**Hand-over note: returns centres, visit of this week**

The customer runs sorting centres for returned consumer goods. People there untangle earphones, cables and chargers from deep bins all day, and rigid grippers crush or drop these items. They want a seven-axis cobot arm with a soft tentacle and a camera on its flange. They operate the machines and pay for every repair, so local fitters must be able to work on them with hand tools. A torn tentacle should be changed within 30 minutes.

- **Volume and cost:** 2,000 a year. An arm with its tool, without cabinet, may cost us €9,000 to make.
- **Arm:** 3 kg payload at the flange, for other tools too. At least 750 mm from shoulder axis to flange, 130°/s at every joint, repeatability 0.2 mm.
- **Mass:** at most 23 kg with tool and mounting, so that two people can lift it.
- **Tentacle:** at least 300 mm free length, able to enter a 40 mm opening, curl through 180° and hold 60 g.
- **People nearby:** it must feel contact, be guided by hand and meet ISO 10218-1. If power fails, the flange may sink no more than 20 mm from standstill. A trapped person must be freed without power.
- **Mounting:** tables with M6 threads on a 25 mm grid; bolted footprint at most 250 × 260 mm.
- **Tool flange:** ISO 9409-1-50-4-M6.
- **Supply:** their cabinet gives 48 V and 350 W, with CAN data. There is no compressed air.
- **Camera:** their standard depth camera, 42 × 42 × 23 mm, 60 g, with two M3 threads 20 mm apart and its own USB cable to a host computer.
- **Surroundings:** indoors and dry, IP30.

---

**What the bin and the payload ask of the joints**

The worst case is the arm stretched out level. The payload alone asks 3 kg × 9.81 × 0.858 m = 25 N m of the shoulder; the arm's own mass asks more. With the soft tool still fitted, I estimate 82 N m at J2. At the wrist the payload's lever is only 139 mm, which gives 4.1 N m. The joints therefore fall into two groups.

A repeatability of 0.2 mm at 858 mm is 0.8 arc minutes. That rules out an ordinary planetary gear, whose backlash alone would use it up, so I take strain wave gears.

**An arm that folds over its own bin**

J2 lies 333 mm above the foot. The upper arm is 316 mm and the forearm 384 mm, with J4 set 82.5 mm forward of both. An elbow on the links' centre line would be simpler, but two columns 110 mm thick would meet long before the arm is folded. With the offset their axes lie 165 mm apart when folded, and J4 can run from -4° to -176°. The longest reach is 326.6 + 392.8 + 138.5 = 858 mm.

**Two drives for seven joints**

J4 carries less than J2 and could have a smaller drive. A third size would mean more tooling and another spare on the customer's shelf, so J1 to J4 share one drive and J5 to J7 another.

The large drive has a size 25 gear at 100:1 and a 1.15 N m motor. At 70% efficiency that gives 1.15 × 100 × 0.7 = 80 N m; I rate it at 75 N m, the gear's mean limit, with 110 N m at peak. At 150°/s the motor turns at 2,500 rpm. The small drive has a size 17 gear and a 0.3 N m motor, and is rated at 12 N m and 180°/s. Each output runs in one crossed roller bearing, which also takes the tilting moment.

Contact is felt by a gauged steel ring at each output. The large ring has 16 spokes, 2 mm wide and 5 mm deep. At 110 N m each takes about 179 N and bends to about 290 MPa, fillets ignored. Quenched and tempered 42CrMo4 yields at about 650 MPa, but the tilting moment adds stress and the load alternates, so the ring's fatigue has to be worked out before release.

**Holding still without power**

A friction brake would hold at any angle, but it needs a large spring and a strong magnet in every joint. I use a sprung bolt that drops between six spokes on the motor shaft. Its solenoid holds it back with 0.14² × 48 = 0.9 W. The price is play: up to 60° at the rotor, or 0.6° at the joint. With J2, J4 and J6 all sagging at full stretch, the flange sinks 0.0105 × (858 + 531 + 139) = 16 mm.

The star sits on a tolerance ring that slips, in the large drive, at 1.1 N m, or 110 N m at the joint before the gear's friction. This is above the 82 N m that the arm asks. It is also the gear's repeated peak, and friction adds to it, so whether it spares the gear if the bolt drops in at speed isn't shown: the slip torque and its scatter must be checked against the gear's momentary limit. Openings in base front, shoulder and elbow cap let a forked key lift the bolts of J1, J2 and J4. The base has its opening in the front, as light bars and sockets take up the sides. J1's bolt lies 60 mm behind it, so the key's shank is 80 mm long. Silicone plugs close the openings; their ends stand proud, so that fingers can pull them out.

**Shells that open like a case**

Tubes bolted end to end would be stiff, but every wire would have to be fished through them. I split the links lengthwise instead. Each drive is a cartridge whose collars lie in grooves of the half shells; only the outputs of J6 and J7 are screwed on, and J5 sits in two adapter rings. One groove wall is a 45° cone, and the halves stay 0.2 mm apart at the clamp screws, so the screws squeeze the collar and not just the shells. A fitter opens the links on both sides of a joint and takes the drive out.

The cost aim decides the process. Milling these hollow shapes from solid would take hours for each arm, so they are die-cast in A380 with 3 mm walls and milled only at seats, faces and holes. The shoulder pair serves again as the upper arm, and the elbow pair serves on both sides of J4. Fourteen castings per arm come from ten dies.

Caps and the forearm's cover are moulded in PC-ABS. Motor housings, drum and flange are turned from 6061, and the more heavily loaded shafts, hubs and gear housings from 42CrMo4. The brake star is metal injection moulded, as its dished spokes would be slow to mill. A laser-cut 12 mm plate takes the foot's four M8 screws to the table's M6 grid.

**A tentacle without air**

Inflated chambers would need a pump and valves on every arm. Two cords need only two small servos, so the tentacle is a plain silicone cone of Shore 00-50, 35 mm thick at the root and 7 mm at the tip. One cord runs straight and curls it; the other winds round and twists it. It is poured, because injection pressure would push the thin core wires aside.

Each spool winds 1.1 turns at 10.55 mm radius, or 73 mm of cord. The curl cord lies 6.9 mm off centre on average. If half the stroke goes into bending, that is 36 / 6.9 = 5.2 rad, well over 180°. I estimate 21 N in a cord if the tentacle is held straight: 21 × 0.01055 = 0.22 N m, or 0.27 N m with the eyelets' friction, against the servo's 0.5 N m rating. A stalled servo could pull 237 N, so the tool board reads each servo's current and pays the cord out.

**Wires through the joints, tool cables outside**

Power, CAN and stop lines pass through a 10 mm bore in every drive and twist there. As far as J4, each supply pole has two AWG20 wires. Fuses on the base board and behind each wrist drive open on a short circuit.

The stop circuit has two loops, each holding one of two switches in series. The guiding grip has two three-position switches to IEC 60947-5-8. A standby supply keeps the processors alive when the motors are cut off.

The camera's USB cable runs outside, through five clips with slack loops at the joints. It will wear, and there it can be changed without opening the arm. A short cable also runs outside, from an M8 socket on the drum to the tool board.

**Building and mending it**

The base is bolted down and wired, J1 is laid in and the front closes it. The work then goes outward: one half shell, the next drive, its wires, the other half. The elbow is built round J4 on the bench. Camera plate and neck go on the flange, then the deck with its servos, then the tentacle between two case halves, then the plugs into the release openings, and last the clips for the camera's cable. To change a tentacle, the fitter unplugs the servos from the tool board, undoes six M3 screws, takes both case halves off, as one spool faces each, and ties two new cords.

**Check against the brief**

- **Payload:** to be tested at full stretch. With 3 kg on top of the soft tool, J2 needs an estimated 82 N m against 75 and can bear it only for part of each cycle. But a payload at the flange includes the tool: less the soft tool's estimated 0.9 kg × 9.81 × 0.858 m = 8 N m, J2 needs 74 N m, which leaves hardly any margin. At the 750 mm asked for, it needs about 74 × 750 / 858 = 65 N m, so the control keeps 3 kg within that reach until the test at full stretch has been passed.
- **Reach:** met, 858 mm against 750 mm.
- **Speed:** met, 150°/s and 180°/s by rating against 130°/s.
- **Supply:** to be tested. 350 W is 7.3 A, which the control shares out among the joints. One large drive at full torque and speed takes 75 × 2.62 / 0.7 = 281 W, so two cannot do so at once. CAN data enters by the same socket; whether the cabinet speaks CAN FD, as the arm's bus does, has to be asked.
- **Mass:** met, 20.6 kg by estimate against 23 kg.
- **Footprint:** met, 225 × 234 mm within 250 × 260 mm. The table's M6 grid is met too.
- **Tool flange:** met, four M6 on 50 mm with a 63 mm spigot.
- **Camera:** met; its two M3 threads and its own cable are used.
- **Tentacle size:** met, 356 mm free against 300 mm, and 35 mm thick for a 40 mm opening.
- **Curl and 60 g hold:** to be tested.
- **Repeatability, contact sensing, hand guiding and ISO 10218-1:** to be tested.
- **Sinking without power:** to be tested. The play alone gives 16 mm, and any slip of the star as it catches the falling arm adds to that, as does the fall before the bolts are in. Both have to be worked out; if they take more than the 4 mm left, the star needs more spokes.
- **Freeing a person:** missed in part. J1, J2 and J4 can be released from outside, but J2 and J4 then drop under the arm's weight, so a second person must hold it and the instructions must say so; without its opening J1, which swings the arm sideways, would yield only when its star slips, at 110 N m or more. Whether J3, J5, J6 or J7 can also trap someone, and so needs an opening, has to be worked out.
- **IP30:** missed. The release openings are about 6 mm high, so plugs close all five. The tool case is vented by slots of at most 2.2 mm, which the 2.5 mm test wire can't enter. But the case's cable inlet is open and the tool board lies bare. Both need covers, whose shape has to be worked out round the plugs and leads; how warm the servos then run has to be tested.
- **Repair with hand tools, tentacle in 30 minutes:** to be tested with the tool's covers fitted, as the tool board's must come off before the servos can be unplugged.
- **Volume:** the dies and moulds suit 2,000 a year, as no die casts more than 4,000 pieces in that time and such dies last for about 100,000; output is to be tested.
- **€9,000:** not costed. Prices for gears, motors, castings and assembly have to be added up before the dies are ordered.

The camera cable bends more tightly at the ends of travel than such cables like, so I list it as a wearing part. That doesn't settle it: the loops must grow or the clips move until the cable maker's smallest bend radius is kept.

The model that follows has neither these two covers nor a way to the bolts of J3, J5, J6 and J7. The answer on those four joints holds up its release, as the castings depend on it; the covers must be there by the first delivery.

design.py (build123d, millimetres) builds the pieces and their assembly, and ends with product, the parts list, where each made piece names the folder of its shop programs. Its other words: bodies: what moves as one, the first standing still; joins: how the copies of a body hold; joints: a tree, each at 0 in the pose drawn; stops: copies that meet at the end of a range; couples: gears, screws, belts and cables; springs: their two ends; cables: drawn only; order: each copy with the way it comes from, and how far; show: about six seconds of the product at work; stands: false if it is held, hung or bolted down; mounted: what a wall, door or bench holds; flexes: a piece that bends as the hinge; slings: cloth or cord fast to two bodies; bends: pressed aside as the other moves; yearly: how many are made in a year; spec: the ratings, loads, sizes and flows of such a product; drives: what moves each axis; tools: tool points with their payload; unit: two parts of one bought reducer or screw; harnesses: wires and cables with their ends, holds and runs, cut to length. Part 1 of 4:

FILE: design.py
"""Seven-axis torque-sensing cobot arm, with a tendon-driven silicone tentacle and a camera on its flange."""
import math
from bisect import bisect
from collections import defaultdict
from functools import cache
from itertools import accumulate, pairwise

from build123d import *

O, X, Y, Z, DOWN = (0, 0, 0), (1, 0, 0), (0, 1, 0), (0, 0, 1), (0, 0, -1)
UP = (Align.CENTER, Align.CENTER, Align.MIN)


class Sizes:
    def __init__(self, **sizes):
        vars(self).update(sizes)


# ---------------------------------------------------------------- axes
SHOULDER_HEIGHT, UPPER_ARM, ELBOW_OFFSET, FOREARM, WRIST_OFFSET, FLANGE_DROP = 333, 316, 82.5, 384, 88, 107
POSE = (-12.5, -29, 8, -123.5, 3, 98, -53)
LIMITS = ((-166, 166), (-101, 101), (-166, 166), (-176, -4), (-166, 166), (-1, 215), (-166, 166))
SHOULDER_SEAM, WRIST_SEAM, HEAD_SEAM, SEAM_GAP = 192, 18, 52, 0.4
BASE_HEIGHT, ELBOW_SEAM = SHOULDER_HEIGHT - SHOULDER_SEAM, UPPER_ARM - SHOULDER_SEAM
FOREARM_SEAM = FOREARM - ELBOW_SEAM

# ---------------------------------------------------------------- screws, ISO 4762: head, key, clearance hole, pitch
# Those in the drives are of class 12.9; all machine screws go in with medium thread locker.
SCREWS = {2: Sizes(head=3.8, key=1.5, clear=2.2, pitch=0.4), 2.5: Sizes(head=4.5, key=2, clear=2.7, pitch=0.45),
          3: Sizes(head=5.5, key=2.5, clear=3.4, pitch=0.5), 4: Sizes(head=7, key=3, clear=4.5, pitch=0.7),
          6: Sizes(head=10, key=5, clear=6.6, pitch=1), 8: Sizes(head=13, key=6, clear=9, pitch=1.25)}

# ---------------------------------------------------------------- drives: z = 0 at the joint's seam, the output toward +z
RATIO, LEAD_IN, PRESS, BOND, SLIP = 100, 0.3, 0.01, 0.015, 0.025  # PRESS is on the diameter (k5, M6), BOND and SLIP on the radius
CENTRING = 0.005  # on the radius: the pilots that centre the gear's three parts are H6/h6
WEDGE, GROOVE_PLAY = 5, 0.1  # a collar's groove is a 45 degree cone from the seam to z = WEDGE, and its bottom stays clear
CLAMP_GAP = 0.2  # between two half shells at a collar: the cross screws wedge it against the groove's flat wall with 12 kN (M4)
RACE_PROUD = 0.1  # a roller bearing's rings stand out of their seats, so that retainer and sensor clamp them
COLLAR_FROM, COLLAR_TO, BAND, RETAINER_FACE = 3, 8, 11, -1
CONE = WEDGE - GROOVE_PLAY - COLLAR_FROM
TUBE_R, TUBE_WALL, TUBE_NOSE, SHAFT_BORE_R, PILOT_R = 6, 1, 1, 6.5, 7.5  # the tube is ground to 12 h6
FRONT_BEARING, REAR_BEARING = (20, 32, 7), (17, 26, 5)  # 6804 and 6803, both with contact seals
END_ROOM = 0.3  # behind the rear bearing: its outer ring finds its place as the tie screws are tightened, and the bond cures there
ROTOR_RIM, ROTOR_WEB = 4.5, 4
SHAFT_SEAL, TUBE_BUSH, SLIP_RING = (12, 16, 3), (12, 14, 6), (17, 18, 4)
STAR = Sizes(root=18, tip=21.7, thick=2, spokes=6, hole=2.6, holes=14.5, hub=11.5, length=5.2, nose=0.4)
BOLT = Sizes(at=20.5, angle=90, nose=2, plunger=3, plunger_length=6.5, tail=1.25, head=2.5, guide=5, bush=7, stroke=2.5, coil=5.5, coil_length=16, shim=0.2,
             spring=5.5, spring_free=11, spring_d=4, spring_wire=0.3)  # 0.5 N on the 2.6 g bolt when it is in, 0.9 N when it is held back
SOLENOID = Sizes(ohms=48, pull=0.7)  # amps, held by PWM: the supply drives them through a hot coil too
ENCODER = Sizes(r=14.5, thick=1.5, off_board=1.3, head=11.24, hub=9.5, hub_length=5)  # head: the radius at which the chip reads both tracks
CABLE_BRIDGE = Sizes(height=10, thick=1.5, width=6, eye=7)
GROMMET = Sizes(hole=8, flange=5.5, lip=1.5)
SHIELD, SPIGOT, SPACER, BOARD, FOIL, LEADS_SLOT, SHAFT_NOSE = 7, 1.5, 5, 1.6, 0.5, 7, 5
MOTOR_TURN, LEADS_ANGLE, GAUGE_LEADS_ANGLE = 90, 225, 155  # MOTOR_TURN brings the brake under its unlocking opening


def drive_sizes(**given):
    s = Sizes(**given)
    s.race = -COLLAR_FROM - s.bearing[2]  # back of the crossed roller bearing
    s.cup = s.race - 2  # seat of the flexspline
    s.gear = s.cup - s.gear_length  # back of the gear
    s.hub = s.gear - 3 - FRONT_BEARING[2]  # where the rotor's hub meets the front bearing
    s.stack = s.hub + s.overhang  # front of the stator's laminations
    s.star = s.stack - s.stack_length - s.star_gap
    s.shield = s.star - STAR.thick - 0.5
    s.board = s.shield - SHIELD - SPACER
    return s


LARGE = drive_sizes(
    tag="L", collar=51.5, flats=50, bore=48.5, body=42.5, bearing=(60, 76, 8), inner=32.5, outer=35, ring_circle=45, ring_screws=12,
    gear_size=25, gear_mean=75, gear_r=42.5, gear_length=17, spline=7, cup_r=31.5, hub_circle=16, hub_screw=4, hub_screws=12, recess=26, floor=2, boss=5,
    cam=6.3, cam_r=22.6, cam_recess=3.5, cam_circle=15, cam_screw=3, cam_screw_length=6, cam_flange=18.5, flange_thick=3.5, cam_pilot=11,
    shoulder=11.5, lip=14, grommet=4.5, motor_r=34.5, rotor_r=23, stack_length=18, winding=(25, 33.5), end_turns=3, overhang=1.5, star_gap=1.5,
    tie_circle=39, tie_screw=3, tie_length=50, ties=12, rim=44, spokes=16, spoke=2, board_r=38, gauge_r=33, gauge_circle=29.3,
    leads=30, clamp_screw=4, clamp_at=48.5, torque=75, peak=110, speed=150, motor_torque=1.15, amps=6, slip=1.1)
SMALL = drive_sizes(
    tag="S", collar=40, flats=39, bore=37.5, body=31, bearing=(30, 55, 10), inner=20, outer=24, ring_circle=34, ring_screws=8,
    gear_size=17, gear_mean=27, gear_r=30, gear_length=12.5, spline=5, cup_r=21.5, hub_circle=11.5, hub_screw=3, hub_screws=12, recess=14.6, floor=1, boss=4,
    cam=5.8, cam_r=15.15, cam_recess=0, cam_circle=12.25, cam_screw=2, cam_screw_length=8, cam_flange=14.5, flange_thick=2.4, cam_pilot=9.5,
    shoulder=11, lip=15, grommet=3.6, motor_r=25, rotor_r=14.5, stack_length=8, winding=(18, 24), end_turns=3.5, overhang=0, star_gap=4,
    tie_circle=27.5, tie_screw=3, tie_length=40, ties=8, rim=30, spokes=12, spoke=1.2, board_r=31, gauge_r=27, gauge_circle=17,
    leads=23.6, clamp_screw=3, clamp_at=37.5, torque=12, peak=37, speed=180, motor_torque=0.3, amps=2, slip=0.3)
# cam_r: the bore of the wave generator's flexible bearing; the rotor shaft's flange and its screws stay inside it.
# overhang: the large motor's magnets reach over the front bearing, and its star turns inside the rear end turns.
DRIVES = (LARGE,) * 4 + (SMALL,) * 3
BOARD_CIRCLE, BOARD_ANGLES = 27.5, (135, 315, 45)  # the first two screws also carry the cable bridge
SOCKET_ANGLES, SOCKET_WEB, SOCKET_R, SOCKET_DOWEL, DRUM_SCREW_ANGLES = (0, 90, 180, 270), 3.5, SMALL.collar + SLIP, 45, (135, 315)
DOWEL_HOLE = 3.1  # takes the free end of a 3 mm dowel

# ---------------------------------------------------------------- cast links: each lies along y and parts at z = 0
LINK_R, WRIST_R, WALL, DRAFT, SKIRT, LEAN = 55, 45, 3, 1.5, 3, 0.15
KEY_WAY = (6, 10, 6)  # length, and width at each end
BOSS_GRIP, BLIND_BOSS, CLAMP_ROW, RELIEF_WIDTH = 7, 4.7, 14.5, 20
SHOULDER = Sizes(top=-88, slope=0.37, edge=25, neck=((10, -125, 0), (57, -25, 0), 37, 47), blends=(37, 12), throat=((-29, -64, 0), 32), dome=129, dome_edge=49,
                 unlock=(105, 48), unlock_angle=55)
ELBOW = Sizes(knee=-70, neck=(53, -29, 0), neck_r=34, swell=0.42, height=62, tip=50, tip_r=25, tip_angle=223, clear=56.5, rows=(18, 48),
              pad=(52.5, -91), pad_angle=55, pad_size=(40, 19))
ARM = Sizes(knee=-234, cone=(61, -144, 0), cone_r=26, half=31, hub=47, crown=(-330, 45, 0), crown_r=458, belly=(-130, -80, 0), belly_r=180, edge=22, opening=38,
            split=((84, -240), (62, -210), (66, -165), (78, -110), (76, -55), (62, -5), (55, 30), (52, 70)), screws=((-150, 8), (-58, 9)))
HEAD = Sizes(r=45.5, waist=42.5, top=73, top_r=34, brow=(42, 32), hump=((5, 18, 0), (62, 41, 0), 32, 32), tilt=12, cap=37, keypad_bore=30, window=(13, 0), window_r=15, cap_screws=((-10, 0), (36, 0)))
BASE = Sizes(foot_r=67, flare_top=128, side=67, side_slope=0.16, tail=154, roof=104, roof_slope=0.35, pylon=7, ear=92, foot=7,
             bolts=((79, -13), (60, -125)), board_z=-70, board_holes=(48, (15, 39)), board=(103, 10, 62), light=(21, 81, 3.5),
             sockets=((72, -15, 16), (44, -15, 16), (66, -42, 20)))  # the foot is no thicker than a die fills soundly
MAIN_PLUG = ((13.5, 5, 0.5), (11.5, 5), (11.5, 7), (13, 7, 0.5), (13, 22, 0.5), (11.5, 22), (11.5, 24), (12.5, 24, 0.5), (12.5, 32, 1.5))
STOP_PLUG = ((7.3, 5, 0.5), (6, 5), (6, 6), (7, 6, 0.5), (6.5, 22), (5, 30), (4.6, 40, 0.8))
PLATE = Sizes(width=225, front=72, back=162, thick=12, screws=((75, -49), (100, -24), (100, 126)), screw_length=20)


# ---------------------------------------------------------------- covers, drum and grip
COVER_WALL, COVER_GAP, LID_SEAT, LID_RISE, WELL_FLOOR = 2, 0.2, 1.5, 5, 2.5
ELBOW_CAP = ((0, 54.5, 51, 25), (8, 53.5, 47, 25), (17, 51, 35, 26), (29, 44, 21, 27), (42, 35, 9, 27))  # z, radius, the tip's distance and radius
CAP_BAND = ((0, 53.5, 52, 25), (11.5, 51.5, 46.5, 25))  # the step round the cap's tip
CAP_KEY_WAY, LID_SCREW = Plane((5.5, -44.5, 27.5), Z, (0, -1, 0)), (17, -8)
WRIST_CAP = ((0, (-3, 4, 39), (41, 17, 17)), (9, (-4, 5, 31), (38, 12, 16)), (17, (-2, 7, 18), (35, 7, 12)))  # z, rear and front corners (x, y, r)
INLAY = Sizes(r=35, half=16, length=184, notch=(-140, -74), thick=1.6)
COVER_STATIONS = tuple((x, y, a, a) for x, y, a in ((20, -228, 0), (36, -190, -6), (56, -140, -8), (66, -90, 0), (60, -40, 8), (52, -8, 42), (44, 0, 88)))
KEYPAD = Sizes(r=36.5, height=5, board=-3, board_r=27, switch=1.7, keys=17, screws=20)
DRUM = Sizes(angle=-45, r=44, bore=38, flat=42.5, lines=(60, 77.5), line_width=0.6, split=81, bottom=98, floor=91, heads=95, socket=73)
GRIP = Sizes(start=32, reach=98, root=30, tip=22, corner=10, edge=5, heights={-1: (21, 10), 1: (16, 13)}, key=(31, 22, 16), key_at=71, top_key=66,
             block=(12, 40, 10), block_screws=((8, 0), (-8, 0)), way=7, screws=((49, 15), (49, -15), (86, 0)), pilot=7, floor=1.6)
TOP_KEY_FLANGE, KEY_WINDOW, KEY_WEB = -11.8, ((7, 0, 6.2), (-5, 0, 7.7)), (0.8, 1.6)
ENABLER = Sizes(length=16, height=12, tip=-1, face=-4.5, back=-14.5, pins=-17.3, plunger=3, middle=1.4, stroke=3)  # depths under the grip's flank


# ---------------------------------------------------------------- tool: z = 0 on the flange, +z toward the tentacle's tip
MOUNT = Sizes(angle=78, thick=5, length=147, width=58, camera=126, pitch=20, wide_pitch=45, crease=82, ramp=2, rise=1)  # a ramp leads up to the thicker camera end
NECK = Sizes(r=17, bore=14, flange=10, collar=30, deck=(55, 58), deck_r=43.5, key=2, screws=26.5, screw_angles=(25, 145, 205, 325), notch=11, sunk=0.5)
CASE = Sizes(angle=102, r=47, top=48, shoulder=163, bottom=179, bottom_r=36, ear=53.5, ear_thick=4, draft=0.8, rib=41, rows=(59, 113, 155),
             pad_angle=42, pad=(36, 68, 124), pad_face=55, pad_holes=(13, 23), band=1.3, inlet=(-8, 1, 71, 89), window=(-30, 30, 74, 100), collar=(20, 2))
SERVO = Sizes(size=(35.6, 50.6, 35.5), axis=12.3, beside=18, horn=3, holes=((13, 12), (13, -12)), face_holes=((14, 8), (-14, 8)), face_thread=8)
SPOOL = Sizes(core=10.3, flange=12.5, width=7.5, turns=1.1)  # 73 mm of tendon curl the tip through 230 degrees and more
# The tentacle is poured in platinum silicone of Shore 00-50 (0.083 MPa at 100% strain). Only its tendons bend it: it is cast straight, and drawn so
TENTACLE = Sizes(length=380, root=17.5, tip=3.5, start=155, flange=22, flange_thick=6, azimuth=177)
FLEX = Sizes(curl=130, curl_at=190, twist=120, twist_at=30)  # the tentacle bends all along
TENDON = Sizes(root=11.5, angles=(0, 40), end=2.3, guide_at=200, guide=6.5, guide_pin=2)  # radii at root, anchor and guide; the twist tendon winds on to 180 degrees
ANCHOR = Sizes(at=322, r=4, head=7, eye=3, stem=1.25, discs=(11, 16.5), disc_r=3.3, thick=1.5, hole=1)  # 109 mm2 bear on the silicone: 0.1 MPa at 11 N
LINER = Sizes(bore=0.8, d=1.6, bend=20)  # a slippery braid that bunches as the silicone shortens
GUIDE_BEAD = (LINER.d, 3.5, 4)
CORD = 0.5  # braided UHMWPE
FAIRLEAD = Sizes(thick=1, bend=1, foot=(4, 17), horn=12, tab=11, at=22, height=12, hole=3.6)  # on the servo's face; at: from the spool's axis to the tab's far side
EYELET = Sizes(bore=1.6, d=3.5, length=3.5, flange=5.5, lip=1, mouth=0.8, seat=3.45)  # seat: its hole in the root collar
ROOT_COLLAR = Sizes(r=25.5, thick=4, bore=7, key=2, key_at=23.5)  # two keys in the case take the twist
CLIP = Sizes(length=20, width=12, foot=1.5, height=4.5, eye=4, eye_length=8, cable=4.5, angle=220)  # for the camera's cable; angle: of the one on the flange


# ---------------------------------------------------------------- flowing forms
# A form is a function of a point that gives its distance from the skin and the skin's normal.
# Forms are joined and trimmed with fillets; flowing() lofts a solid through their sections.
def unit(x, y, z):
    size = math.sqrt(x * x + y * y + z * z) or 1
    return x / size, y / size, z / size


def polar(r, angle):
    return r * math.cos(math.radians(angle)), r * math.sin(math.radians(angle))


def flat(at, normal):
    """All that lies behind a plane."""
    n = unit(*normal)
    return lambda p: ((p[0] - at[0]) * n[0] + (p[1] - at[1]) * n[1] + (p[2] - at[2]) * n[2], n)


def rod(a, b, ra, rb, endless=False):
    """A cone from radius ra at a to rb at b, with ball ends."""
    length, u = math.dist(a, b), unit(*(q - p for p, q in zip(a, b)))
    taper = (rb - ra) / length
    lead = taper / math.sqrt(1 - taper * taper)

    def form(p):
        x, y, z = p[0] - a[0], p[1] - a[1], p[2] - a[2]
        t = x * u[0] + y * u[1] + z * u[2]
        t += lead * math.sqrt(max(x * x + y * y + z * z - t * t, 0))
        t = t if endless else min(max(t, 0), length)
        x, y, z = x - t * u[0], y - t * u[1], z - t * u[2]
        return math.sqrt(x * x + y * y + z * z) - ra - taper * t, unit(x, y, z)
    return form


def barrel(at, along, r):
    return rod(at, tuple(p + q for p, q in zip(at, along)), r, r, endless=True)


def upright(form, draft):
    """The form's outline at z = 0, drawn along z both ways with draft."""
    s, c = math.sin(math.radians(draft)), math.cos(math.radians(draft))

    def prism(p):
        d, n = form((p[0], p[1], 0))
        return d * c + abs(p[2]) * s, (n[0] * c, n[1] * c, math.copysign(s, p[2]))
    return prism


def outside(form):
    def rest(p):
        d, n = form(p)
        return -d, (-n[0], -n[1], -n[2])
    return rest


def joined(one, other, r):
    """Both forms, with a fillet of radius r where they meet."""
    def form(p):
        (d, m), (e, n) = one(p), other(p)
        c = max(m[0] * n[0] + m[1] * n[1] + m[2] * n[2], -0.8)
        a, b = r - d - c * (r - e), r - e - c * (r - d)
        if a <= 0 or b <= 0 or c > 0.99999:
            return (d, m) if d < e else (e, n)
        return r - math.sqrt(a * a + b * b + 2 * a * b * c) / (1 - c * c), unit(*(a * i + b * j for i, j in zip(m, n)))
    return form


def trimmed(one, other, r):
    """What both forms share, with its edge rounded to r."""
    return outside(joined(outside(one), outside(other), r))


def on_skin(form, start, way, depth=0.0):
    """Where a line from inside comes within depth of the skin."""
    t = 0
    for _ in range(80):
        p = (start[0] + t * way[0], start[1] + t * way[1], start[2] + t * way[2])
        d, n = form(p)
        if abs(d + depth) < 1e-4:
            break
        t += max(min(-(d + depth) / max(n[0] * way[0] + n[1] * way[1] + n[2] * way[2], 0.5), 10), -3)
    return p


def spaced(places, steps, count):
    """count places at equal distances, where steps are the distances between the given ones."""
    run, out = [0, *accumulate(steps)], []
    for k in range(count):
        s = run[-1] * k / (count - 1)
        i = min(bisect(run, s), len(steps)) - 1
        out.append(places[i] + (places[i + 1] - places[i]) * (s - run[i]) / steps[i])
    return out


@cache
def flowing(form, stations, depth=0.0, side=1, sections=40, points=23):
    """A loft through the form's sections, depth under its skin. A station is (x, y, first heading, last heading).
    side 1 or -1: the half above or below z = 0, reaching SKIRT past it. side 0: the half toward the first heading."""
    for _ in range(4):
        stations = [stations[0], *(tuple(p + (q - p) * f for p, q in zip(a, b)) for a, b in pairwise(stations) for f in (0.25, 0.75)), stations[-1]]

    def drafted(p):
        high = p[2] * side
        d, n = form((p[0], p[1], side * max(high, 0)))
        return d + LEAN * (1 - math.exp(-high / 6)), n

    def spot(s, turn):
        i = min(int(s), len(stations) - 2)
        x, y, first, last = (p + (q - p) * (s - i) for p, q in zip(stations[i], stations[i + 1]))
        a, b, (c, up) = polar(1, first), polar(1, last), polar(1, turn)
        if not side:
            return on_skin(form, (x, y, 0), (a[0] * up, a[1] * up, c), depth)
        way = (*((p + q + (p - q) * c) / 2 for p, q in zip(a, b)), side * up * math.dist(a, b) / 2)
        return on_skin(drafted, (x, y, -side * SKIRT), way, depth)

    places = [k * (len(stations) - 1) / 120 for k in range(121)]
    marks = [[spot(s, turn) for turn in range(0, 181, 45)] for s in places]
    turns, wires = range(0, 181, 4), []
    for s in spaced(places, [max(map(math.dist, a, b)) for a, b in pairwise(marks)], sections):
        steps = [math.dist(a, b) for a, b in pairwise(spot(s, turn) for turn in turns)]
        row = [Vector(spot(s, turn)) for turn in spaced(turns, steps, points)]
        wires.append(Wire([Edge.make_spline(row, parameters=list(range(points)))]))
    hull = Shell.make_loft(wires).face()
    arches = [min(hull.edges(), key=lambda edge: (edge @ 0.5 - wire @ 0.5).length) for wire in (wires[0], wires[-1])]
    sills = [Edge.make_line(arch @ 0, arch @ 1) for arch in arches]
    rails = [edge for edge in hull.edges() if edge not in arches]
    bottom = Face(Wire(rails + sills)) if side else Face.make_surface_from_curves(*rails)
    return Solid(Shell([hull, bottom, *(Face(Wire(end)) for end in zip(arches, sills))]))


# ---------------------------------------------------------------- plain features
def eased(points):
    """An outline of (r, z); a third number breaks that corner by so much."""
    out = []
    for before, p, after in zip(points[-1:] + points[:-1], points, points[1:] + points[:1]):
        if len(p) == 2:
            out.append(p)
        else:
            out += [tuple(a + (b - a) * p[2] / math.dist(p[:2], q[:2]) for a, b in zip(p[:2], q)) for q in (before, after)]
    return out


def section(points):
    with BuildSketch(Plane.XZ) as outline:
        Polygon(*eased(points), align=None)
    return outline.sketch


def turned(points):
    with BuildPart() as part:
        revolve(section(points), Axis.Z)
    return part.part


def ring(inner, outer, z0, z1):
    return turned([(inner, z0), (outer, z0), (outer, z1), (inner, z1)])


def post(r, z0, z1, draft=DRAFT):
    """A cone of radius r at z0 that widens toward z1."""
    return turned([(0, z0), (r, z0), (r + abs(z1 - z0) * math.tan(math.radians(draft)), z1), (0, z1)])


def block(x0, x1, y0, y1, z0, z1, draft=0.0):
    """A box; with draft it widens from z0 toward z1."""
    grow = abs(z1 - z0) * math.tan(math.radians(draft))
    if not grow:
        return Solid.make_box(x1 - x0, y1 - y0, abs(z1 - z0), Plane((x0, y0, min(z0, z1))))
    rims = [Wire.make_polygon([(x0 - g, y0 - g, z), (x1 + g, y0 - g, z), (x1 + g, y1 + g, z), (x0 - g, y1 + g, z)]) for z, g in ((z0, 0), (z1, grow))]
    return Solid.make_loft(rims, ruled=True)


def circle_of(r, count, first=0):
    return [polar(r, first + 360 * k / count) for k in range(count)]


def bores(places, d, z0, z1):
    return [Pos(x, y) * ring(0, d / 2, z0, z1) for x, y in places]


def tapped(places, d, z0, z1):
    """Blind threads from z0 to z1, with the tap drill going three pitches further."""
    pitch = SCREWS[d].pitch
    r, end = (d - pitch) / 2, z1 + math.copysign(3 * pitch, z1 - z0)
    return [Pos(x, y) * turned([(0, z0), (d / 2, z0), (d / 2, z1), (r, z1), (r, end), (0, end + math.copysign(0.36 * r, z1 - z0))]) for x, y in places]


def reamed(place, d, z0, z1):
    """A blind reamed hole from z0 to z1, with the drill going 1 further."""
    r, way = d / 2 - 0.1, math.copysign(1, z1 - z0)
    return Pos(place) * turned([(0, z0), (d / 2, z0), (d / 2, z1), (r, z1), (r, z1 + way), (0, z1 + way * (1 + 0.36 * r))])


def belt(*circles):
    """The outline drawn tight round circles (x, y, r), given anticlockwise."""
    pairs = list(zip(circles, circles[1:] + circles[:1]))
    normals = [math.degrees(math.atan2(b[1] - a[1], b[0] - a[0]) - math.acos((a[2] - b[2]) / math.dist(a[:2], b[:2]))) for a, b in pairs]
    rim = lambda c, angle: Vector(c[:2]) + Vector(polar(c[2], angle))
    edges = []
    for (a, b), start, end in zip(pairs, normals[-1:] + normals, normals):
        edges += [Edge.make_three_point_arc(rim(a, start), rim(a, start + (end - start) % 360 / 2), rim(a, end)), Edge.make_line(rim(a, end), rim(b, end))]
    return Face(Wire(edges))


def collar_outline(s, over=0):
    """A drive's collar: round, with two flats that clock it."""
    with BuildSketch() as outline:
        Circle(s.collar + over)
        Rectangle(3 * s.collar, 2 * (s.flats + over), mode=Mode.INTERSECT)
        fillet([v for v in outline.vertices() if abs(v.Y) > 1], 20 + over)
    return outline.sketch


# ---------------------------------------------------------------- standard parts
@cache
def make_screw(d, length):
    s = SCREWS[d]
    with BuildPart() as screw:
        revolve(section([(0, -length), (d / 2, -length, 0.12 * d), (d / 2, 0), (s.head / 2, 0), (s.head / 2, d, 0.1 * d), (0, d)]), Axis.Z)
        with BuildSketch(Plane.XY.offset(d)):
            RegularPolygon(s.key / 2, 6, major_radius=False)
        extrude(amount=-0.55 * d, mode=Mode.SUBTRACT)
    return screw.part


@cache
def make_tapping_screw(d, length):
    with BuildPart() as screw:
        revolve(section([(0, -length), (0.1 * d, -length), (d / 2, 0.8 * d - length), (d / 2, 0), (0.95 * d, 0), (0.95 * d, 0.48 * d), (0.62 * d, 0.83 * d), (0, 0.83 * d)]), Axis.Z)
        with BuildSketch(Plane.XY.offset(d)):
            Rectangle(0.9 * d, 0.2 * d)
            Rectangle(0.2 * d, 0.9 * d)
        extrude(amount=-0.6 * d, mode=Mode.SUBTRACT)
    return screw.part


def make_set_screw(d=3, length=3):
    with BuildPart() as screw:
        revolve(section([(0, -length), (d / 2, -length, 0.12 * d), (d / 2, 0), (0, 0)]), Axis.Z)
        with BuildSketch():
            RegularPolygon(d / 4, 6, major_radius=False)
        extrude(amount=-d / 2, mode=Mode.SUBTRACT)
    return screw.part


def make_dowel(d, length):
    return turned([(0, 0), (d / 2, 0, d / 10), (d / 2, length, d / 10), (0, length)])


def make_nut():
    with BuildPart() as nut:
        with BuildSketch():
            RegularPolygon(2.75, 6, major_radius=False)
            Circle(1.5, mode=Mode.SUBTRACT)
        extrude(amount=2.4)
    return nut.part


def make_race(bore, outside_d, width):
    return turned([(bore / 2, 0), (outside_d / 2, 0), (outside_d / 2, width), (bore / 2, width)])


# ---------------------------------------------------------------- pieces of a drive
def retainer_holes(s):
    return circle_of(s.ring_circle, s.ring_screws, 180 / s.ring_screws)


def socket_holes(s):
    return [polar(s.ring_circle, angle) for angle in SOCKET_ANGLES] if s is SMALL else []


def socket_dowel(s, turn=SOCKET_DOWEL):
    return [polar(s.ring_circle, turn)] if s is SMALL else []


def drum_screw_holes(s):
    return [polar(s.ring_circle, angle) for angle in DRUM_SCREW_ANGLES] if s is SMALL else []


def tie_holes(s):
    return circle_of(s.tie_circle, s.ties, LEADS_ANGLE + 180 / s.ties)


def hub_holes(s):
    return circle_of(s.hub_circle, s.hub_screws)


def cam_holes(s):
    return circle_of(s.cam_circle, 3)


def board_holes():
    return [polar(BOARD_CIRCLE, angle) for angle in BOARD_ANGLES]


def gauge_holes(s):
    return circle_of(s.gauge_circle, 2)


def tie_depth(s):
    return s.shield - SHIELD + s.tie_length + 0.5


def drilled(outline, *cuts):
    """A turned piece, less the given sets of holes and pockets."""
    with BuildPart() as piece:
        revolve(section(outline), Axis.Z)
        for cut in filter(None, cuts):
            add(cut, mode=Mode.SUBTRACT)
    return piece.part


def wedged(s, over, z0, z1):
    """A collar or its groove, from z0 at the cone's small end to z1."""
    with BuildPart() as collar:
        extrude(Pos(0, 0, z0) * collar_outline(s, over), z1 - z0)
        chamfer(collar.edges().group_by(Axis.Z)[0], COLLAR_FROM + CONE + over - z0)
    return collar.part


def flats(s):
    """What the mill takes from a turned collar."""
    return ring(s.flats - 2.5, s.collar + 1, COLLAR_FROM - 0.5, COLLAR_TO + 0.5) - wedged(s, 0, COLLAR_FROM - 1, COLLAR_TO + 1)


def gear_housing_outline(s):
    seat_r, back, face, pilot = (s.bearing[1] - PRESS) / 2, s.gear + s.spline, -COLLAR_FROM - RACE_PROUD, s.outer + CENTRING
    return [(pilot, back, LEAD_IN), (s.body, back, LEAD_IN), (s.body, -COLLAR_TO), (s.collar, -COLLAR_TO, LEAD_IN), (s.collar, face, CONE - RACE_PROUD),
            (seat_r, face, LEAD_IN), (seat_r, s.race), (pilot, s.race)]


def make_gear_housing(s):
    return drilled(gear_housing_outline(s), [Rot(0, 180, 0) * cut for cut in flats(s)],
                   bores(retainer_holes(s) + socket_holes(s) + socket_dowel(s, 180 - SOCKET_DOWEL), 3, -COLLAR_TO, 0), tapped(tie_holes(s), s.tie_screw, s.gear + s.spline, tie_depth(s)))


def retainer_outline(s):
    return [(s.outer + 0.5, -COLLAR_FROM), (s.bore - 0.5, -COLLAR_FROM), (s.bore - 0.5, RETAINER_FACE), (s.outer + 0.5, RETAINER_FACE)]


def make_retainer(s):
    return drilled(retainer_outline(s), bores(retainer_holes(s), SCREWS[3].clear, -5, 0))


def make_roller_bearing_outer(s):
    return make_race(s.inner + s.outer + 0.1, *s.bearing[1:])


def make_roller_bearing_inner(s):
    return make_race(s.bearing[0], s.inner + s.outer - 0.1, s.bearing[2])


def make_seal(s):
    lip, rim = s.inner - 0.25, s.outer + 0.7  # the rim is squeezed by 12%
    return turned([(lip, -2.7), (s.outer - 1, -1.5), (s.outer - 1, -2.8), (rim, -2.8), (rim, -0.8), (s.outer - 1, -0.8), (lip, -2.1)])


def output_hub_outline(s):
    seat_r, face, pilot, way = (s.bearing[0] + PRESS) / 2, -COLLAR_FROM - RACE_PROUD, PILOT_R - CENTRING, TUBE_R - TUBE_WALL
    return [(TUBE_R + BOND, s.cup - 1.5, LEAD_IN), (pilot, s.cup - 1.5, LEAD_IN), (pilot, s.cup), (s.inner - 0.5, s.cup, LEAD_IN), (s.inner - 0.5, s.race),
            (seat_r, s.race), (seat_r, face, LEAD_IN), (PILOT_R - SLIP, face), (PILOT_R - SLIP, 0, LEAD_IN), (way, 0, 0.8), (way, tube_ends(s)[1], LEAD_IN), (TUBE_R + BOND, tube_ends(s)[1])]


def make_output_hub(s):
    return drilled(output_hub_outline(s), bores(hub_holes(s), SCREWS[s.hub_screw].clear, s.cup, 0))


def torque_sensor_outline(s):
    return [(PILOT_R, -COLLAR_FROM, LEAD_IN), (s.inner, -COLLAR_FROM, 0.2), (s.inner, COLLAR_FROM, 0.5), (s.collar, COLLAR_FROM, CONE), (s.collar, COLLAR_TO, LEAD_IN),
            (s.recess, COLLAR_TO, LEAD_IN), (s.recess, s.floor), (PILOT_R, s.floor)]


def sensor_windows(s):
    """The spokes are slim round the axis and deep along it: rated torque gives about 1 mV/V on their flanks."""
    with BuildSketch() as windows:
        Circle(s.rim)
        Circle(s.inner + 0.6, mode=Mode.SUBTRACT)
        with PolarLocations(0, s.spokes // 2, 0, 180):
            Rectangle(3 * s.rim, s.spoke, mode=Mode.SUBTRACT)
        fillet(windows.vertices(), 2.2)
    return windows.sketch


def make_torque_sensor(s):
    windows = [Solid.extrude(face, (0, 0, 10)) for face in sensor_windows(s).faces()]
    return drilled(torque_sensor_outline(s), flats(s), windows, bores(socket_holes(s) + drum_screw_holes(s) + socket_dowel(s), 3, 0, COLLAR_TO),
                   bores(hub_holes(s), SCREWS[s.hub_screw].clear, -5, 5), tapped(gauge_holes(s), 2, COLLAR_TO, COLLAR_TO - 5))


def make_gauge_foil(s):
    """Tabs are folded onto both flanks of four spokes, with their grids half way down, where a tilting moment leaves no strain.
    A spoke's two grids lie in neighbouring arms of the bridge: its bending adds, and the shells' squeeze along it cancels."""
    flank, start = s.spoke / 2, s.inner + 3
    with BuildPart() as foil:
        with BuildSketch(Plane.XY.offset(COLLAR_TO)):
            Circle(s.inner + 0.3)
            with PolarLocations(0, 2, 0, 180):
                Rectangle(2 * (start + 2.5), s.spoke)
            Circle(s.recess + 0.4, mode=Mode.SUBTRACT)
            with Locations(*gauge_holes(s)):
                Circle(1.2, mode=Mode.SUBTRACT)
        extrude(amount=FOIL)
        add([Rot(0, 0, 90 * k) * block(start, start + 2.5, y, y + FOIL, COLLAR_FROM + 1, COLLAR_TO + FOIL) for k in range(4) for y in (flank, -flank - FOIL)])
    return foil.part


def make_circular_spline(s):
    front, r = s.gear + s.spline, s.cup_r + 0.2
    return drilled([(r, s.gear - 1.5), (s.outer, s.gear - 1.5), (s.outer, s.gear), (s.gear_r, s.gear), (s.gear_r, front), (s.outer, front), (s.outer, front + 1.5), (r, front + 1.5)],
                   bores(tie_holes(s), SCREWS[s.tie_screw].clear, s.gear, front))


def make_flexspline(s):
    boss = s.hub_circle + s.hub_screw
    return drilled([(PILOT_R, s.cup), (boss, s.cup), (boss + 0.5, s.cup - 0.5), (s.cup_r, s.cup - 0.5, 0.4), (s.cup_r, s.gear), (s.cup_r - 0.6, s.gear),
                    (s.cup_r - 0.6, s.cup - 1.1), (boss, s.cup - 1.1), (boss, s.cup - s.boss), (PILOT_R, s.cup - s.boss)], bores(hub_holes(s), s.hub_screw, s.gear, s.cup))


def make_wave_generator(s):
    """The cam, and round it the flexible bearing."""
    front, web, r = s.gear + s.cam, s.gear + s.cam_recess, s.cup_r - 0.8
    recess = [(s.cam_flange + 0.5, web), (s.cam_flange + 0.5, s.gear)] if s.cam_recess else []
    return drilled([(s.cam_pilot, web), *recess, (r, s.gear), (r, front - 0.2, LEAD_IN), (s.cam_r, front - 0.2), (s.cam_r, front), (s.cam_pilot, front)],
                   bores(cam_holes(s), SCREWS[s.cam_screw].clear, s.gear, front))


def rotor_shaft_outline(s):
    front, rear, web, end = FRONT_BEARING[0] / 2, REAR_BEARING[0] / 2, s.gear + s.cam_recess, s.shield - SHIELD - 3
    race, land, groove, stop = s.shield - REAR_BEARING[2], SLIP_RING[1] / 2 - SLIP, slip_groove(s), s.star - STAR.thick + STAR.length + 0.1
    nose, seal, bush, pilot = s.gear + SHAFT_NOSE, SHAFT_SEAL[1] / 2, TUBE_BUSH[1] / 2, s.cam_pilot - CENTRING
    return [(bush, end, 0.2), (rear - SLIP, end, LEAD_IN), (rear - SLIP, race - 0.2), (rear + PRESS / 2, race), (rear + PRESS / 2, s.shield), (land, s.shield),
            (land, groove[0]), (SLIP_RING[0] / 2, groove[0]), (SLIP_RING[0] / 2, groove[1]), (land, groove[1]), (land, stop),
            (front - SLIP, stop, LEAD_IN), (front - SLIP, s.hub - 0.2), (front + PRESS / 2, s.hub), (front + PRESS / 2, s.gear - 3), (s.shoulder, s.gear - 3),
            (s.shoulder, web - s.flange_thick), (s.cam_flange, web - s.flange_thick), (s.cam_flange, web), (pilot, web), (pilot, nose, LEAD_IN),
            (seal, nose, 0.2), (seal, nose - SHAFT_SEAL[2]), (SHAFT_BORE_R, nose - SHAFT_SEAL[2]), (SHAFT_BORE_R, end + TUBE_BUSH[2]), (bush, end + TUBE_BUSH[2])]


def slip_groove(s):
    return s.shield + 0.9, s.shield + 1 + SLIP_RING[2]


def make_rotor_shaft(s):
    return drilled(rotor_shaft_outline(s), bores(cam_holes(s), s.cam_screw, s.gear - 3, s.gear + s.cam_recess))


def make_shaft_seal():
    """Keeps the gear's grease out of the hollow shaft; its lip runs on the cable tube."""
    lip, rim, width = TUBE_R - 0.15, SHAFT_SEAL[1] / 2 + 0.1, SHAFT_SEAL[2]
    return turned([(TUBE_R + 0.4, 0), (rim, 0), (rim, width), (rim - 0.8, width), (rim - 0.8, 0.8), (TUBE_R + 0.7, 0.8), (lip + 0.6, width - 0.3), (lip, width - 0.5)])


def make_tube_bush():
    """Pressed in, it leaves 0.06 to 0.07 of play on the ground tube."""
    return make_race(TUBE_BUSH[0] + 0.1, TUBE_BUSH[1] + 0.04, TUBE_BUSH[2])


def make_tolerance_ring():
    """A slit, waved band that grips the star's bore: when the bolt catches a turning rotor, the star slips on it."""
    bore, outside_d, width = SLIP_RING
    with BuildPart() as band:
        add(make_race(bore, outside_d + 0.06, width))
        add(block(0, outside_d, -1, 1, 0, width), mode=Mode.SUBTRACT)
    return band.part


def motor_housing_outline(s):
    back, seat_r, bore, pilot = s.shield - SPIGOT, (FRONT_BEARING[1] - PRESS) / 2, s.motor_r + BOND, s.outer + CENTRING
    return [(bore, back, LEAD_IN), (s.body, back, LEAD_IN), (s.body, s.gear, LEAD_IN), (pilot, s.gear, LEAD_IN), (pilot, s.gear - 2), (s.lip, s.gear - 2),
            (s.lip, s.gear - 3), (seat_r, s.gear - 3), (seat_r, s.stack, LEAD_IN), (bore, s.stack)]


def winding_room(s):
    return s.winding[0] - 0.4, s.winding[1] + 0.4, s.stack + s.end_turns + 0.5


def make_motor_housing(s):
    return drilled(motor_housing_outline(s), ring(*winding_room(s), s.stack), bores(tie_holes(s), SCREWS[s.tie_screw].clear, s.gear, s.board),
                   s is SMALL and bores(board_holes(), 3, s.shield + 1, s.board))


def make_stator(s):
    front, back, (inner, outer) = s.stack, s.stack - s.stack_length, s.winding
    return turned([(s.rotor_r + 0.5, back), (inner, back), (inner, back - s.end_turns, 1), (outer, back - s.end_turns, 1), (outer, back), (s.motor_r, back), (s.motor_r, front),
                   (outer, front), (outer, front + s.end_turns, 1), (inner, front + s.end_turns, 1), (inner, front), (s.rotor_r + 0.5, front)])


def make_rotor(s):
    """The large one carries its magnets and their iron on a web."""
    bore, front, web, rim, neck = FRONT_BEARING[0] / 2, s.stack - 0.5, s.hub - 0.5, s.rotor_r - ROTOR_RIM, STAR.hub + 1
    back, heel = front - s.stack_length, s.star - STAR.thick + STAR.length + 0.3
    rear = [(neck, heel), (neck, web - ROTOR_WEB), (rim, web - ROTOR_WEB), (rim, back)] if s.overhang else []
    recess = [(rim, front), (rim, web)] if s.overhang else []
    return turned([(bore, heel), *rear, (s.rotor_r, back), (s.rotor_r, front), *recess, (bore + 1.5, web), (bore + 1.5, s.hub), (bore, s.hub)])


def star_outline():
    """Each spoke's flank is dished to the bolt; the holes spread the blow."""
    s, pitch = STAR, 360 / STAR.spokes
    with BuildSketch() as star:
        Circle(s.tip)
        for k in range(s.spokes):
            arc = Edge.make_three_point_arc(*(Vector(polar(BOLT.at, BOLT.angle + k * pitch + turn)) for turn in (-17, 0, 17)))
            SlotArc(arc, 2 * (BOLT.at - s.root), mode=Mode.SUBTRACT)
        with PolarLocations(s.holes, s.spokes):
            Circle(s.hole / 2, mode=Mode.SUBTRACT)
    return star.sketch


def make_brake_star(bore=SLIP_RING[1]):
    s, r, mouth = STAR, bore / 2, SLIP_RING[1] / 2 + LEAD_IN
    with BuildPart() as star:
        extrude(star_outline(), s.thick)
        add(post(s.hub, s.length, s.thick, 1))
        add(post(mouth + 0.6, -s.nose, 0))
        revolve(section([(0, -s.nose), (mouth, -s.nose), (r, 0), (r, s.length - 1), (mouth, s.length), (0, s.length)]), Axis.Z, mode=Mode.SUBTRACT)
    return star.part


def end_shield_outline(s):
    back, seat_r, spigot, floor = s.shield - SHIELD, REAR_BEARING[1] / 2 + BOND, s.motor_r, s.shield - REAR_BEARING[2] - END_ROOM
    return [(seat_r - 1.5, back), (s.body, back, LEAD_IN), (s.body, s.shield - SPIGOT), (spigot, s.shield - SPIGOT), (spigot, s.shield, LEAD_IN),
            (seat_r, s.shield, LEAD_IN), (seat_r, floor), (seat_r - 1.5, floor)]


def edge_slot(start, width, angle):
    """A slot from that radius outward."""
    with BuildSketch() as slot:
        with Locations(polar(start + 15, angle)):
            SlotCenterToCenter(30, width, rotation=angle)
    return slot.face()


def make_end_shield(s):
    at = [(0, BOLT.at)]
    return drilled(end_shield_outline(s), bores(tie_holes(s), SCREWS[s.tie_screw].clear, s.shield, s.board), bores(board_holes(), 2.5, s.shield, s.board),
                   bores(at, BOLT.bush, s.shield, s.board), bores(at, 2 * (BOLT.coil + SLIP), s.shield - BOLT.guide, s.board),
                   Solid.extrude(edge_slot(s.leads + 1, LEADS_SLOT, LEADS_ANGLE), (0, 0, s.board)))


def make_guide_bush():
    return make_race(2 * BOLT.nose, BOLT.bush + 0.03, BOLT.guide)


PLUNGER_END = -BOLT.guide - BOLT.stroke - BOLT.plunger_length


def brake_bolt_outline():
    """z = 0 at the tip, which lies flush with the end shield while the solenoid holds the bolt back.
    The tail stands out of the solenoid: without power, a forked key under its head lifts the bolt."""
    s = BOLT
    shoulder, neck = -s.guide - s.stroke, -s.guide - s.coil_length - s.stroke - 0.5
    return [(0, neck - s.head), (s.tail, neck - s.head, 0.2), (s.tail, neck - 1.5), (s.tail - 0.5, neck - 1.5), (s.tail - 0.5, neck), (s.tail, neck),
            (s.tail, PLUNGER_END), (s.plunger - 0.05, PLUNGER_END), (s.plunger - 0.05, shoulder), (s.nose - SLIP, shoulder), (s.nose - SLIP, 0, LEAD_IN), (0, 0)]


def make_brake_bolt():
    return drilled(brake_bolt_outline())


def make_brake_spring():
    return ring(BOLT.spring_d / 2 - BOLT.spring_wire, BOLT.spring_d / 2, 0, BOLT.spring)


def make_residual_shim():
    """Keeps the plunger off the pole, so that no remanence holds the brake open."""
    return make_race(BOLT.spring_d + 0.3, 2 * BOLT.plunger - 0.1, BOLT.shim)


def make_solenoid():
    s, face = BOLT, PLUNGER_END + BOLT.guide
    pocket, way = s.spring_d / 2 + 0.1, s.tail + 0.15
    return turned([(way, -s.coil_length), (s.coil, -s.coil_length, LEAD_IN), (s.coil, 0), (s.plunger, 0), (s.plunger, face - s.shim), (pocket, face - s.shim),
                   (pocket, face - s.spring), (way, face - s.spring)])


def make_motor_magnet():
    """z = 0 on the end shield's back; its tracks face the board's underside."""
    s, bore, face = ENCODER, REAR_BEARING[0] / 2, ENCODER.off_board - SPACER
    return turned([(bore, face), (s.r, face), (s.r, face + s.thick), (bore + 1.3, face + s.thick), (bore + 1.3, SHIELD - REAR_BEARING[2]), (bore, SHIELD - REAR_BEARING[2])])


OUTPUT_TRACKS = -SPACER - BOARD - ENCODER.off_board
SET_SCREW = Plane((TUBE_R + 3, 0, OUTPUT_TRACKS - ENCODER.thick - ENCODER.hub_length / 2), Y, X)


def make_output_magnet():
    """z = 0 on the end shield's back; its tracks face the board's top."""
    s, back = ENCODER, OUTPUT_TRACKS - ENCODER.thick
    return drilled([(TUBE_R + CENTRING, OUTPUT_TRACKS), (s.r, OUTPUT_TRACKS), (s.r, back), (s.hub, back), (s.hub, back - s.hub_length), (TUBE_R + CENTRING, back - s.hub_length)],
                   SET_SCREW * ring(0, 1.5, -4, 1))


def tube_ends(s):
    return s.shield - SHIELD + OUTPUT_TRACKS - ENCODER.thick - ENCODER.hub_length, -COLLAR_FROM


def cable_tube_outline(s, stock=0.0):
    """Both ends have a 17 degree lead-in for hub, seal, bush and magnet. stock: what is left for grinding."""
    (start, end), bore, nose = tube_ends(s), TUBE_R - TUBE_WALL, TUBE_NOSE * (1 + stock / LEAD_IN)
    return [(bore, start, LEAD_IN), (TUBE_R - LEAD_IN, start), (TUBE_R + stock, start + nose), (TUBE_R + stock, end - nose), (TUBE_R - LEAD_IN, end), (bore, end, LEAD_IN)]


def make_cable_tube(s):
    return drilled(cable_tube_outline(s))


def cable_bridge_outline():
    s = CABLE_BRIDGE
    with BuildSketch() as outline:
        SlotCenterToCenter(2 * BOARD_CIRCLE, s.width)
        Circle(s.eye)
        fillet([v for v in outline.vertices() if abs(v.X) < s.eye], 2)
        Circle(GROMMET.hole / 2, mode=Mode.SUBTRACT)
        with PolarLocations(BOARD_CIRCLE, 2):
            Circle(SCREWS[2.5].clear / 2, mode=Mode.SUBTRACT)
    return outline.sketch


def make_cable_bridge():
    with BuildPart() as bridge:
        extrude(cable_bridge_outline(), CABLE_BRIDGE.thick)
    return bridge.part


def make_grommet(drive):
    """Slit; grips the wires at each end of the hollow shaft, so that their twist stays off the crimps."""
    s, bore = GROMMET, drive.grommet / 2
    return turned([(bore, -s.lip, 0.6), (s.flange, -s.lip, 0.6), (s.flange, 0), (s.hole / 2, 0), (s.hole / 2, BOARD), (s.flange, BOARD), (s.flange, BOARD + s.lip, 0.6), (bore, BOARD + s.lip, 0.6)])


def adapter_outline():
    """Seats a small drive's collar in a large link."""
    s, back = SMALL, COLLAR_TO + SOCKET_WEB
    return [(SOCKET_R, COLLAR_FROM, LEAD_IN), (LARGE.collar, COLLAR_FROM, CONE), (LARGE.collar, COLLAR_TO, LEAD_IN), (LARGE.body, COLLAR_TO), (LARGE.body, back, 1),
            (s.body + 0.1, back), (s.body + 0.1, COLLAR_TO), (SOCKET_R, COLLAR_TO)]


def make_adapter():
    return drilled(adapter_outline(), flats(LARGE), bores(socket_holes(SMALL), SCREWS[3].clear, 0, 20), bores(socket_dowel(SMALL), DOWEL_HOLE, 0, 20))


def bare_board(outline):
    with BuildPart() as board:
        extrude(outline, BOARD, dir=Z)
    return board.part


def drive_board_outline(s):
    """Seen from the drive's rear."""
    with BuildSketch() as outline:
        Circle(s.board_r)
        add(edge_slot(s.leads + 1, LEADS_SLOT, 180 - LEADS_ANGLE), mode=Mode.SUBTRACT)
        Circle(TUBE_R + 0.6, mode=Mode.SUBTRACT)
        with Locations((0, BOLT.at)):
            Circle(BOLT.coil + 0.4, mode=Mode.SUBTRACT)
        with Locations(*((-x, y) for x, y in board_holes())):
            Circle(SCREWS[2.5].clear / 2, mode=Mode.SUBTRACT)
    return outline.sketch


def make_drive_board(s):
    return bare_board(drive_board_outline(s))


def gauge_board_outline(s):
    with BuildSketch() as outline:
        Circle(s.gauge_r)
        Circle(GROMMET.hole / 2, mode=Mode.SUBTRACT)
        add(edge_slot(s.gauge_circle, 4.5, GAUGE_LEADS_ANGLE), mode=Mode.SUBTRACT)
        with Locations(*gauge_holes(s)):
            Circle(SCREWS[2].clear / 2, mode=Mode.SUBTRACT)
    return outline.sketch


def make_gauge_board(s):
    return bare_board(gauge_board_outline(s))

def make_flange_board():
    """The gauge board of J7, where the bus ends."""
    return bare_board(gauge_board_outline(SMALL))


# ---------------------------------------------------------------- skins of the links
def shoulder_form():
    s = SHOULDER
    column = trimmed(barrel(O, Y, LINK_R), flat((0, s.top, 0), (-s.slope, 1, 0)), s.edge)
    dome = trimmed(barrel(O, X, LINK_R), flat((s.dome, 0, 0), X), s.dome_edge)
    neck = trimmed(joined(column, rod(*s.neck), s.blends[0]), upright(outside(barrel(s.throat[0], Z, s.throat[1])), 3), 22)
    return joined(neck, dome, s.blends[1])


def elbow_form(swell):
    """Column and neck; on the cap's side the neck swells up toward the barrel."""
    knee = (0, ELBOW.knee, 0)
    plain = joined(rod((0, -2 * ELBOW_SEAM, 0), knee, LINK_R, LINK_R), rod(knee, ELBOW.neck, LINK_R, ELBOW.neck_r), 30)
    length, way = math.dist(knee, ELBOW.neck), unit(ELBOW.neck[0], ELBOW.neck[1] - ELBOW.knee, 0)

    def form(p):
        t = max((p[0] * way[0] + (p[1] - ELBOW.knee) * way[1]) / length + 0.2, 0)
        k = 1 + swell * t * t
        d, n = plain((p[0], p[1], p[2] / k))
        rise = n[2] * p[2] * 2 * swell * t / (length * k * k)
        n = (n[0] - rise * way[0], n[1] - rise * way[1], n[2] / k)
        return d / math.hypot(*n), unit(*n)
    return form


def forearm_form():
    s, knee = ARM, (0, ARM.knee, 0)
    column = joined(rod((0, -2 * FOREARM_SEAM, 0), knee, LINK_R, LINK_R), rod(knee, s.cone, LINK_R, s.cone_r), 30)
    keyhole = joined(rod((0, s.knee + s.half, 0), O, s.half, s.half), barrel(O, X, s.hub), 60)

    def plan(p):
        d, n = keyhole((0, p[1], p[2]))
        return d + (p[0] - 55) * 0.035, n
    arm = trimmed(trimmed(plan, barrel(s.crown, Z, s.crown_r), s.edge), outside(barrel(s.belly, Z, s.belly_r)), s.edge)
    hub = trimmed(rod((WRIST_SEAM, 0, 0), (52, 0, 0), WRIST_R - 0.5, s.hub, endless=True), flat((70, 0, 0), X), 20)
    return joined(joined(column, arm, 14), hub, 12)


def head_form(height):
    s, x = HEAD, WRIST_OFFSET
    column = joined(rod((x, -90, 0), (x, -20, 0), 47, s.waist - 1), rod((x, -6, 0), (x, 34, 0), s.r, s.r), 25)
    column = joined(column, rod((x, 34, 0), (x, 100, 0), s.r, s.top_r), 10)
    column = trimmed(column, rod(tuple(KEYPAD_PLANE.offset(20).origin), tuple(KEYPAD_PLANE.origin), *s.brow, endless=True), 12)
    hub = trimmed(upright(rod(O, (60, 2, 0), WRIST_R + 1, 40), 2), flat((0, 0, height), (0, 0, height)), 6)
    return joined(joined(column, rod(*s.hump), 26), hub, 7)


def base_form(side):
    s = BASE
    cone = joined(barrel(O, Y, LINK_R), rod(O, (0, s.flare_top, 0), s.foot_r, LINK_R, endless=True), 150)
    walls = trimmed(flat((s.side, 0, 0), (1, 0, side * s.side_slope)), flat((-s.side, 0, 0), (-1, 0, side * s.side_slope)), 1)
    roof = barrel((0, s.roof - 200, 0), (0, -s.roof_slope, side), 200 / math.hypot(1, s.roof_slope))
    if side > 0:
        return joined(cone, trimmed(trimmed(walls, roof, 9), flat((0, 0, s.pylon), Z), 5), 6)
    return joined(cone, trimmed(trimmed(walls, roof, 9), flat((0, 0, -s.tail), (0, 0.2, -1)), 20), 6)


def seam(at, inward, across=Z):
    """A seam's plane: z points into the link, y along the way the halves close."""
    return Plane(at, Vector(across).cross(Vector(inward)), inward)


def level(x, y, heading=0):
    return x, y, heading, heading + 180


def both_sides(s, y, x=0):
    return [(x + way * s.clamp_at, y, s.clamp_screw) for way in (1, -1)]


KEYPAD_PLANE = seam((WRIST_OFFSET, HEAD.top, 0), (*polar(1, 270 - HEAD.tilt), 0))
SHOULDER_LINK = Sizes(
    forms=dict.fromkeys((1, -1), shoulder_form()), detail=(48, 21),
    stations=(level(0, -198), level(0, -150), level(10, -115, -18), level(42, -78, -12), level(60, -44, 17), level(50, -8, 43), level(20, 0, 66), level(-6, 0, 87)),
    seams=((seam((0, -SHOULDER_SEAM, 0), Y), LARGE), (seam(O, X), LARGE)),
    screws=(*both_sides(LARGE, CLAMP_ROW - SHOULDER_SEAM), (CLAMP_ROW, LARGE.clamp_at, 4), (CLAMP_ROW, -LARGE.clamp_at, 4),
            (56, LARGE.clamp_at, 4), (120, 12, 4), (68, -87, 4), (-15.5, -98.2, 3), (-44.3, -116, 4)), blind={})
ELBOW_LINK = Sizes(
    forms={1: elbow_form(ELBOW.swell), -1: elbow_form(0)}, detail=(26, 21),
    stations=(level(0, -130), level(0, -105, -4), level(8, -72, -26), level(32, -46, -44), level(60, -23, -47)),
    seams=((seam((0, -ELBOW_SEAM, 0), Y), LARGE),),
    screws=(*both_sides(LARGE, CLAMP_ROW - ELBOW_SEAM), (-32, -39, 4), (12, -15, 4), (58, -68, 4)), blind={1: (2, 3, 4)})
FOREARM_LINK = Sizes(
    forms=dict.fromkeys((1, -1), forearm_form()), detail=(64, 25),
    stations=(level(0, -266), level(0, -240), level(22, -195, -14), level(64, -140, -14), level(76, -90), level(76, -50, 6), level(76, -14, 42), level(48, 0, 72), level(26, 0, 88), level(12, 0, 90)),
    seams=((seam((0, -FOREARM_SEAM, 0), Y), LARGE), (seam((WRIST_SEAM, 0, 0), X), SMALL)),
    screws=(*both_sides(LARGE, CLAMP_ROW - FOREARM_SEAM), (2, -168.5, 4), (55, -85, 3), (WRIST_SEAM + CLAMP_ROW, 40, 3), (WRIST_SEAM + CLAMP_ROW, -40, 3)), blind={1: (2, 3)})
HEAD_LINK = Sizes(
    forms={1: head_form(WRIST_SEAM + 3), -1: head_form(-HEAD.cap - 2)}, detail=(64, 41),
    stations=(level(WRIST_OFFSET, -58), (WRIST_OFFSET, -40, -2, 184), (70, -6, -21, 224), (62, 6, -13, 204), (62, 10, 0, 180), (62, 12, 16, 156),
              (74, 24, 22, 130), (WRIST_OFFSET, 56, 4, 150), level(WRIST_OFFSET, HEAD.top + 6, -HEAD.tilt)),
    seams=((seam((WRIST_OFFSET, -HEAD_SEAM, 0), Y), SMALL), (KEYPAD_PLANE, Sizes(bore=HEAD.keypad_bore, collar=0))),
    screws=(*both_sides(SMALL, CLAMP_ROW - HEAD_SEAM, WRIST_OFFSET), (126, 50, 3), (43.5, 62, 3)), blind={-1: (2, 3)})
BASE_LINK = Sizes(
    forms={side: base_form(side) for side in (1, -1)}, detail=(44, 49),
    stations=(level(0, -8), level(0, BASE_HEIGHT + 6)),
    seams=((seam((0, BASE_HEIGHT, 0), (0, -1, 0)), LARGE),),
    screws=(*both_sides(LARGE, BASE_HEIGHT - CLAMP_ROW), (55, 89, 4), (-55, 89, 4), (60.5, 12, 4), (-60.5, 12, 4)), blind={-1: range(6)})


# ---------------------------------------------------------------- castings
def parting(link):
    return SEAM_GAP if link is ELBOW_LINK else 0


def skin(link, side, depth=0):
    return flowing(link.forms[side], link.stations, depth, side, *link.detail)


@cache
def room(link, side):
    """The hollow of a half shell: less the thick band at each seam and the screw bosses, and with the bores through the bands."""
    hollow = skin(link, side, WALL)
    for plane, s in link.seams:
        half, depth = (s.bore + 6, BAND) if s.collar else (HEAD.r, WALL)
        hollow -= Plane(plane.origin, plane.z_dir.cross(Vector(Z)), Z) * block(-half, half, -15, depth, -side * 5, side * 65, DRAFT)
        groove = [(s.bore, COLLAR_FROM + 0.8), (s.bore + 1.2, (COLLAR_FROM + COLLAR_TO) / 2), (s.bore, COLLAR_TO - 0.8)] * (link is SHOULDER_LINK)
        hollow += plane * turned([(0, -12), (s.bore, -12), *groove, (s.bore, depth + 3), (0, depth + 3)])
    bosses = []
    for at, inset, d, blind in screw_places(link, side):
        r = BLIND_BOSS if blind else SCREWS[d].head / 2 + 2.1
        bosses.append(at * (webbed if r + 1.3 < inset < 13 else post)(r, -side * 5, side * 150, 1))
    return hollow - bosses


def webbed(r, z0, z1, draft):
    """A boss with a web toward the wall on its +x side."""
    return post(r, z0, z1, draft) + block(0, 14, -0.7 * r, 0.7 * r, z0, z1, draft)


def screw_places(link, side):
    """Each cross screw's frame, with x toward the nearest wall; its distance from the skin; its size; whether its hole is blind."""
    for k, (x, y, d) in enumerate(link.screws):
        depth, normal = link.forms[side]((x, y, 0))
        yield Pos(x, y) * Rot(0, 0, math.degrees(math.atan2(normal[1], normal[0]))), -depth, d, k in link.blind.get(side, ())


def wells(link, side):
    out = []
    for at, inset, d, blind in screw_places(link, side):
        r = SCREWS[d].head / 2 + 0.3
        well = post(r, parting(link) + side * BOSS_GRIP, side * 75, 1)
        if link in (SHOULDER_LINK, ELBOW_LINK) and (abs(inset - LINK_R + LARGE.clamp_at) < 0.01 or inset < r + 2):
            well += Pos(r + 0.7, 0) * post(2, side * (BOSS_GRIP + 5.5), side * 40, 1)  # a notch takes off the well's feather edge
        out += [at * well] * (not blind)
    return out


def seat(plane, s):
    """What the mill takes at a seam: the end face, and the groove for the drive's collar."""
    cuts = [ring(0, s.bore + 18 if s.collar else HEAD.r + 8, -20, SEAM_GAP)]
    if s.collar:
        cuts.append(wedged(s, GROOVE_PLAY, 1, COLLAR_TO))
    return [plane * cut for cut in cuts]


def clamp_reliefs(link):
    """The ends of the shallow slots that keep the parting open at each collar's two screws."""
    return [[plane.from_local_coords((way * s.clamp_at, 0, z)) for z in (-RELIEF_WIDTH / 2, CLAMP_ROW + RELIEF_WIDTH / 2)] for plane, s in link.seams if s.collar for way in (1, -1)]


def half_shell(link, side, casting, heads):
    """A casting with its parting face, seats and screw holes machined. heads: the screws go in from this half."""
    holes = [hole for k, (x, y, d) in enumerate(link.screws) for hole in (
        tapped([(x, y)], d, 0, side * (BOSS_GRIP + 1)) if k in link.blind.get(side, ()) else bores([(x, y)], SCREWS[d].clear if heads else d, -side, side * (BOSS_GRIP + 1)))]
    with BuildPart() as shell:
        add(casting.outer)
        add(casting.room, mode=Mode.SUBTRACT)
        add(block(-300, 300, -300, 300, parting(link), -side * 100), mode=Mode.SUBTRACT)
        for cuts in (casting.pockets, *(seat(*end) for end in link.seams), holes):
            if cuts:
                add(cuts, mode=Mode.SUBTRACT)
        for ends in clamp_reliefs(link) * heads:
            extrude(Pos(0, 0, parting(link) + side * CLAMP_GAP) * belt(*((p.X, p.Y, RELIEF_WIDTH / 2) for p in ends)), 2, dir=(0, 0, -side), mode=Mode.SUBTRACT)
    return shell.part
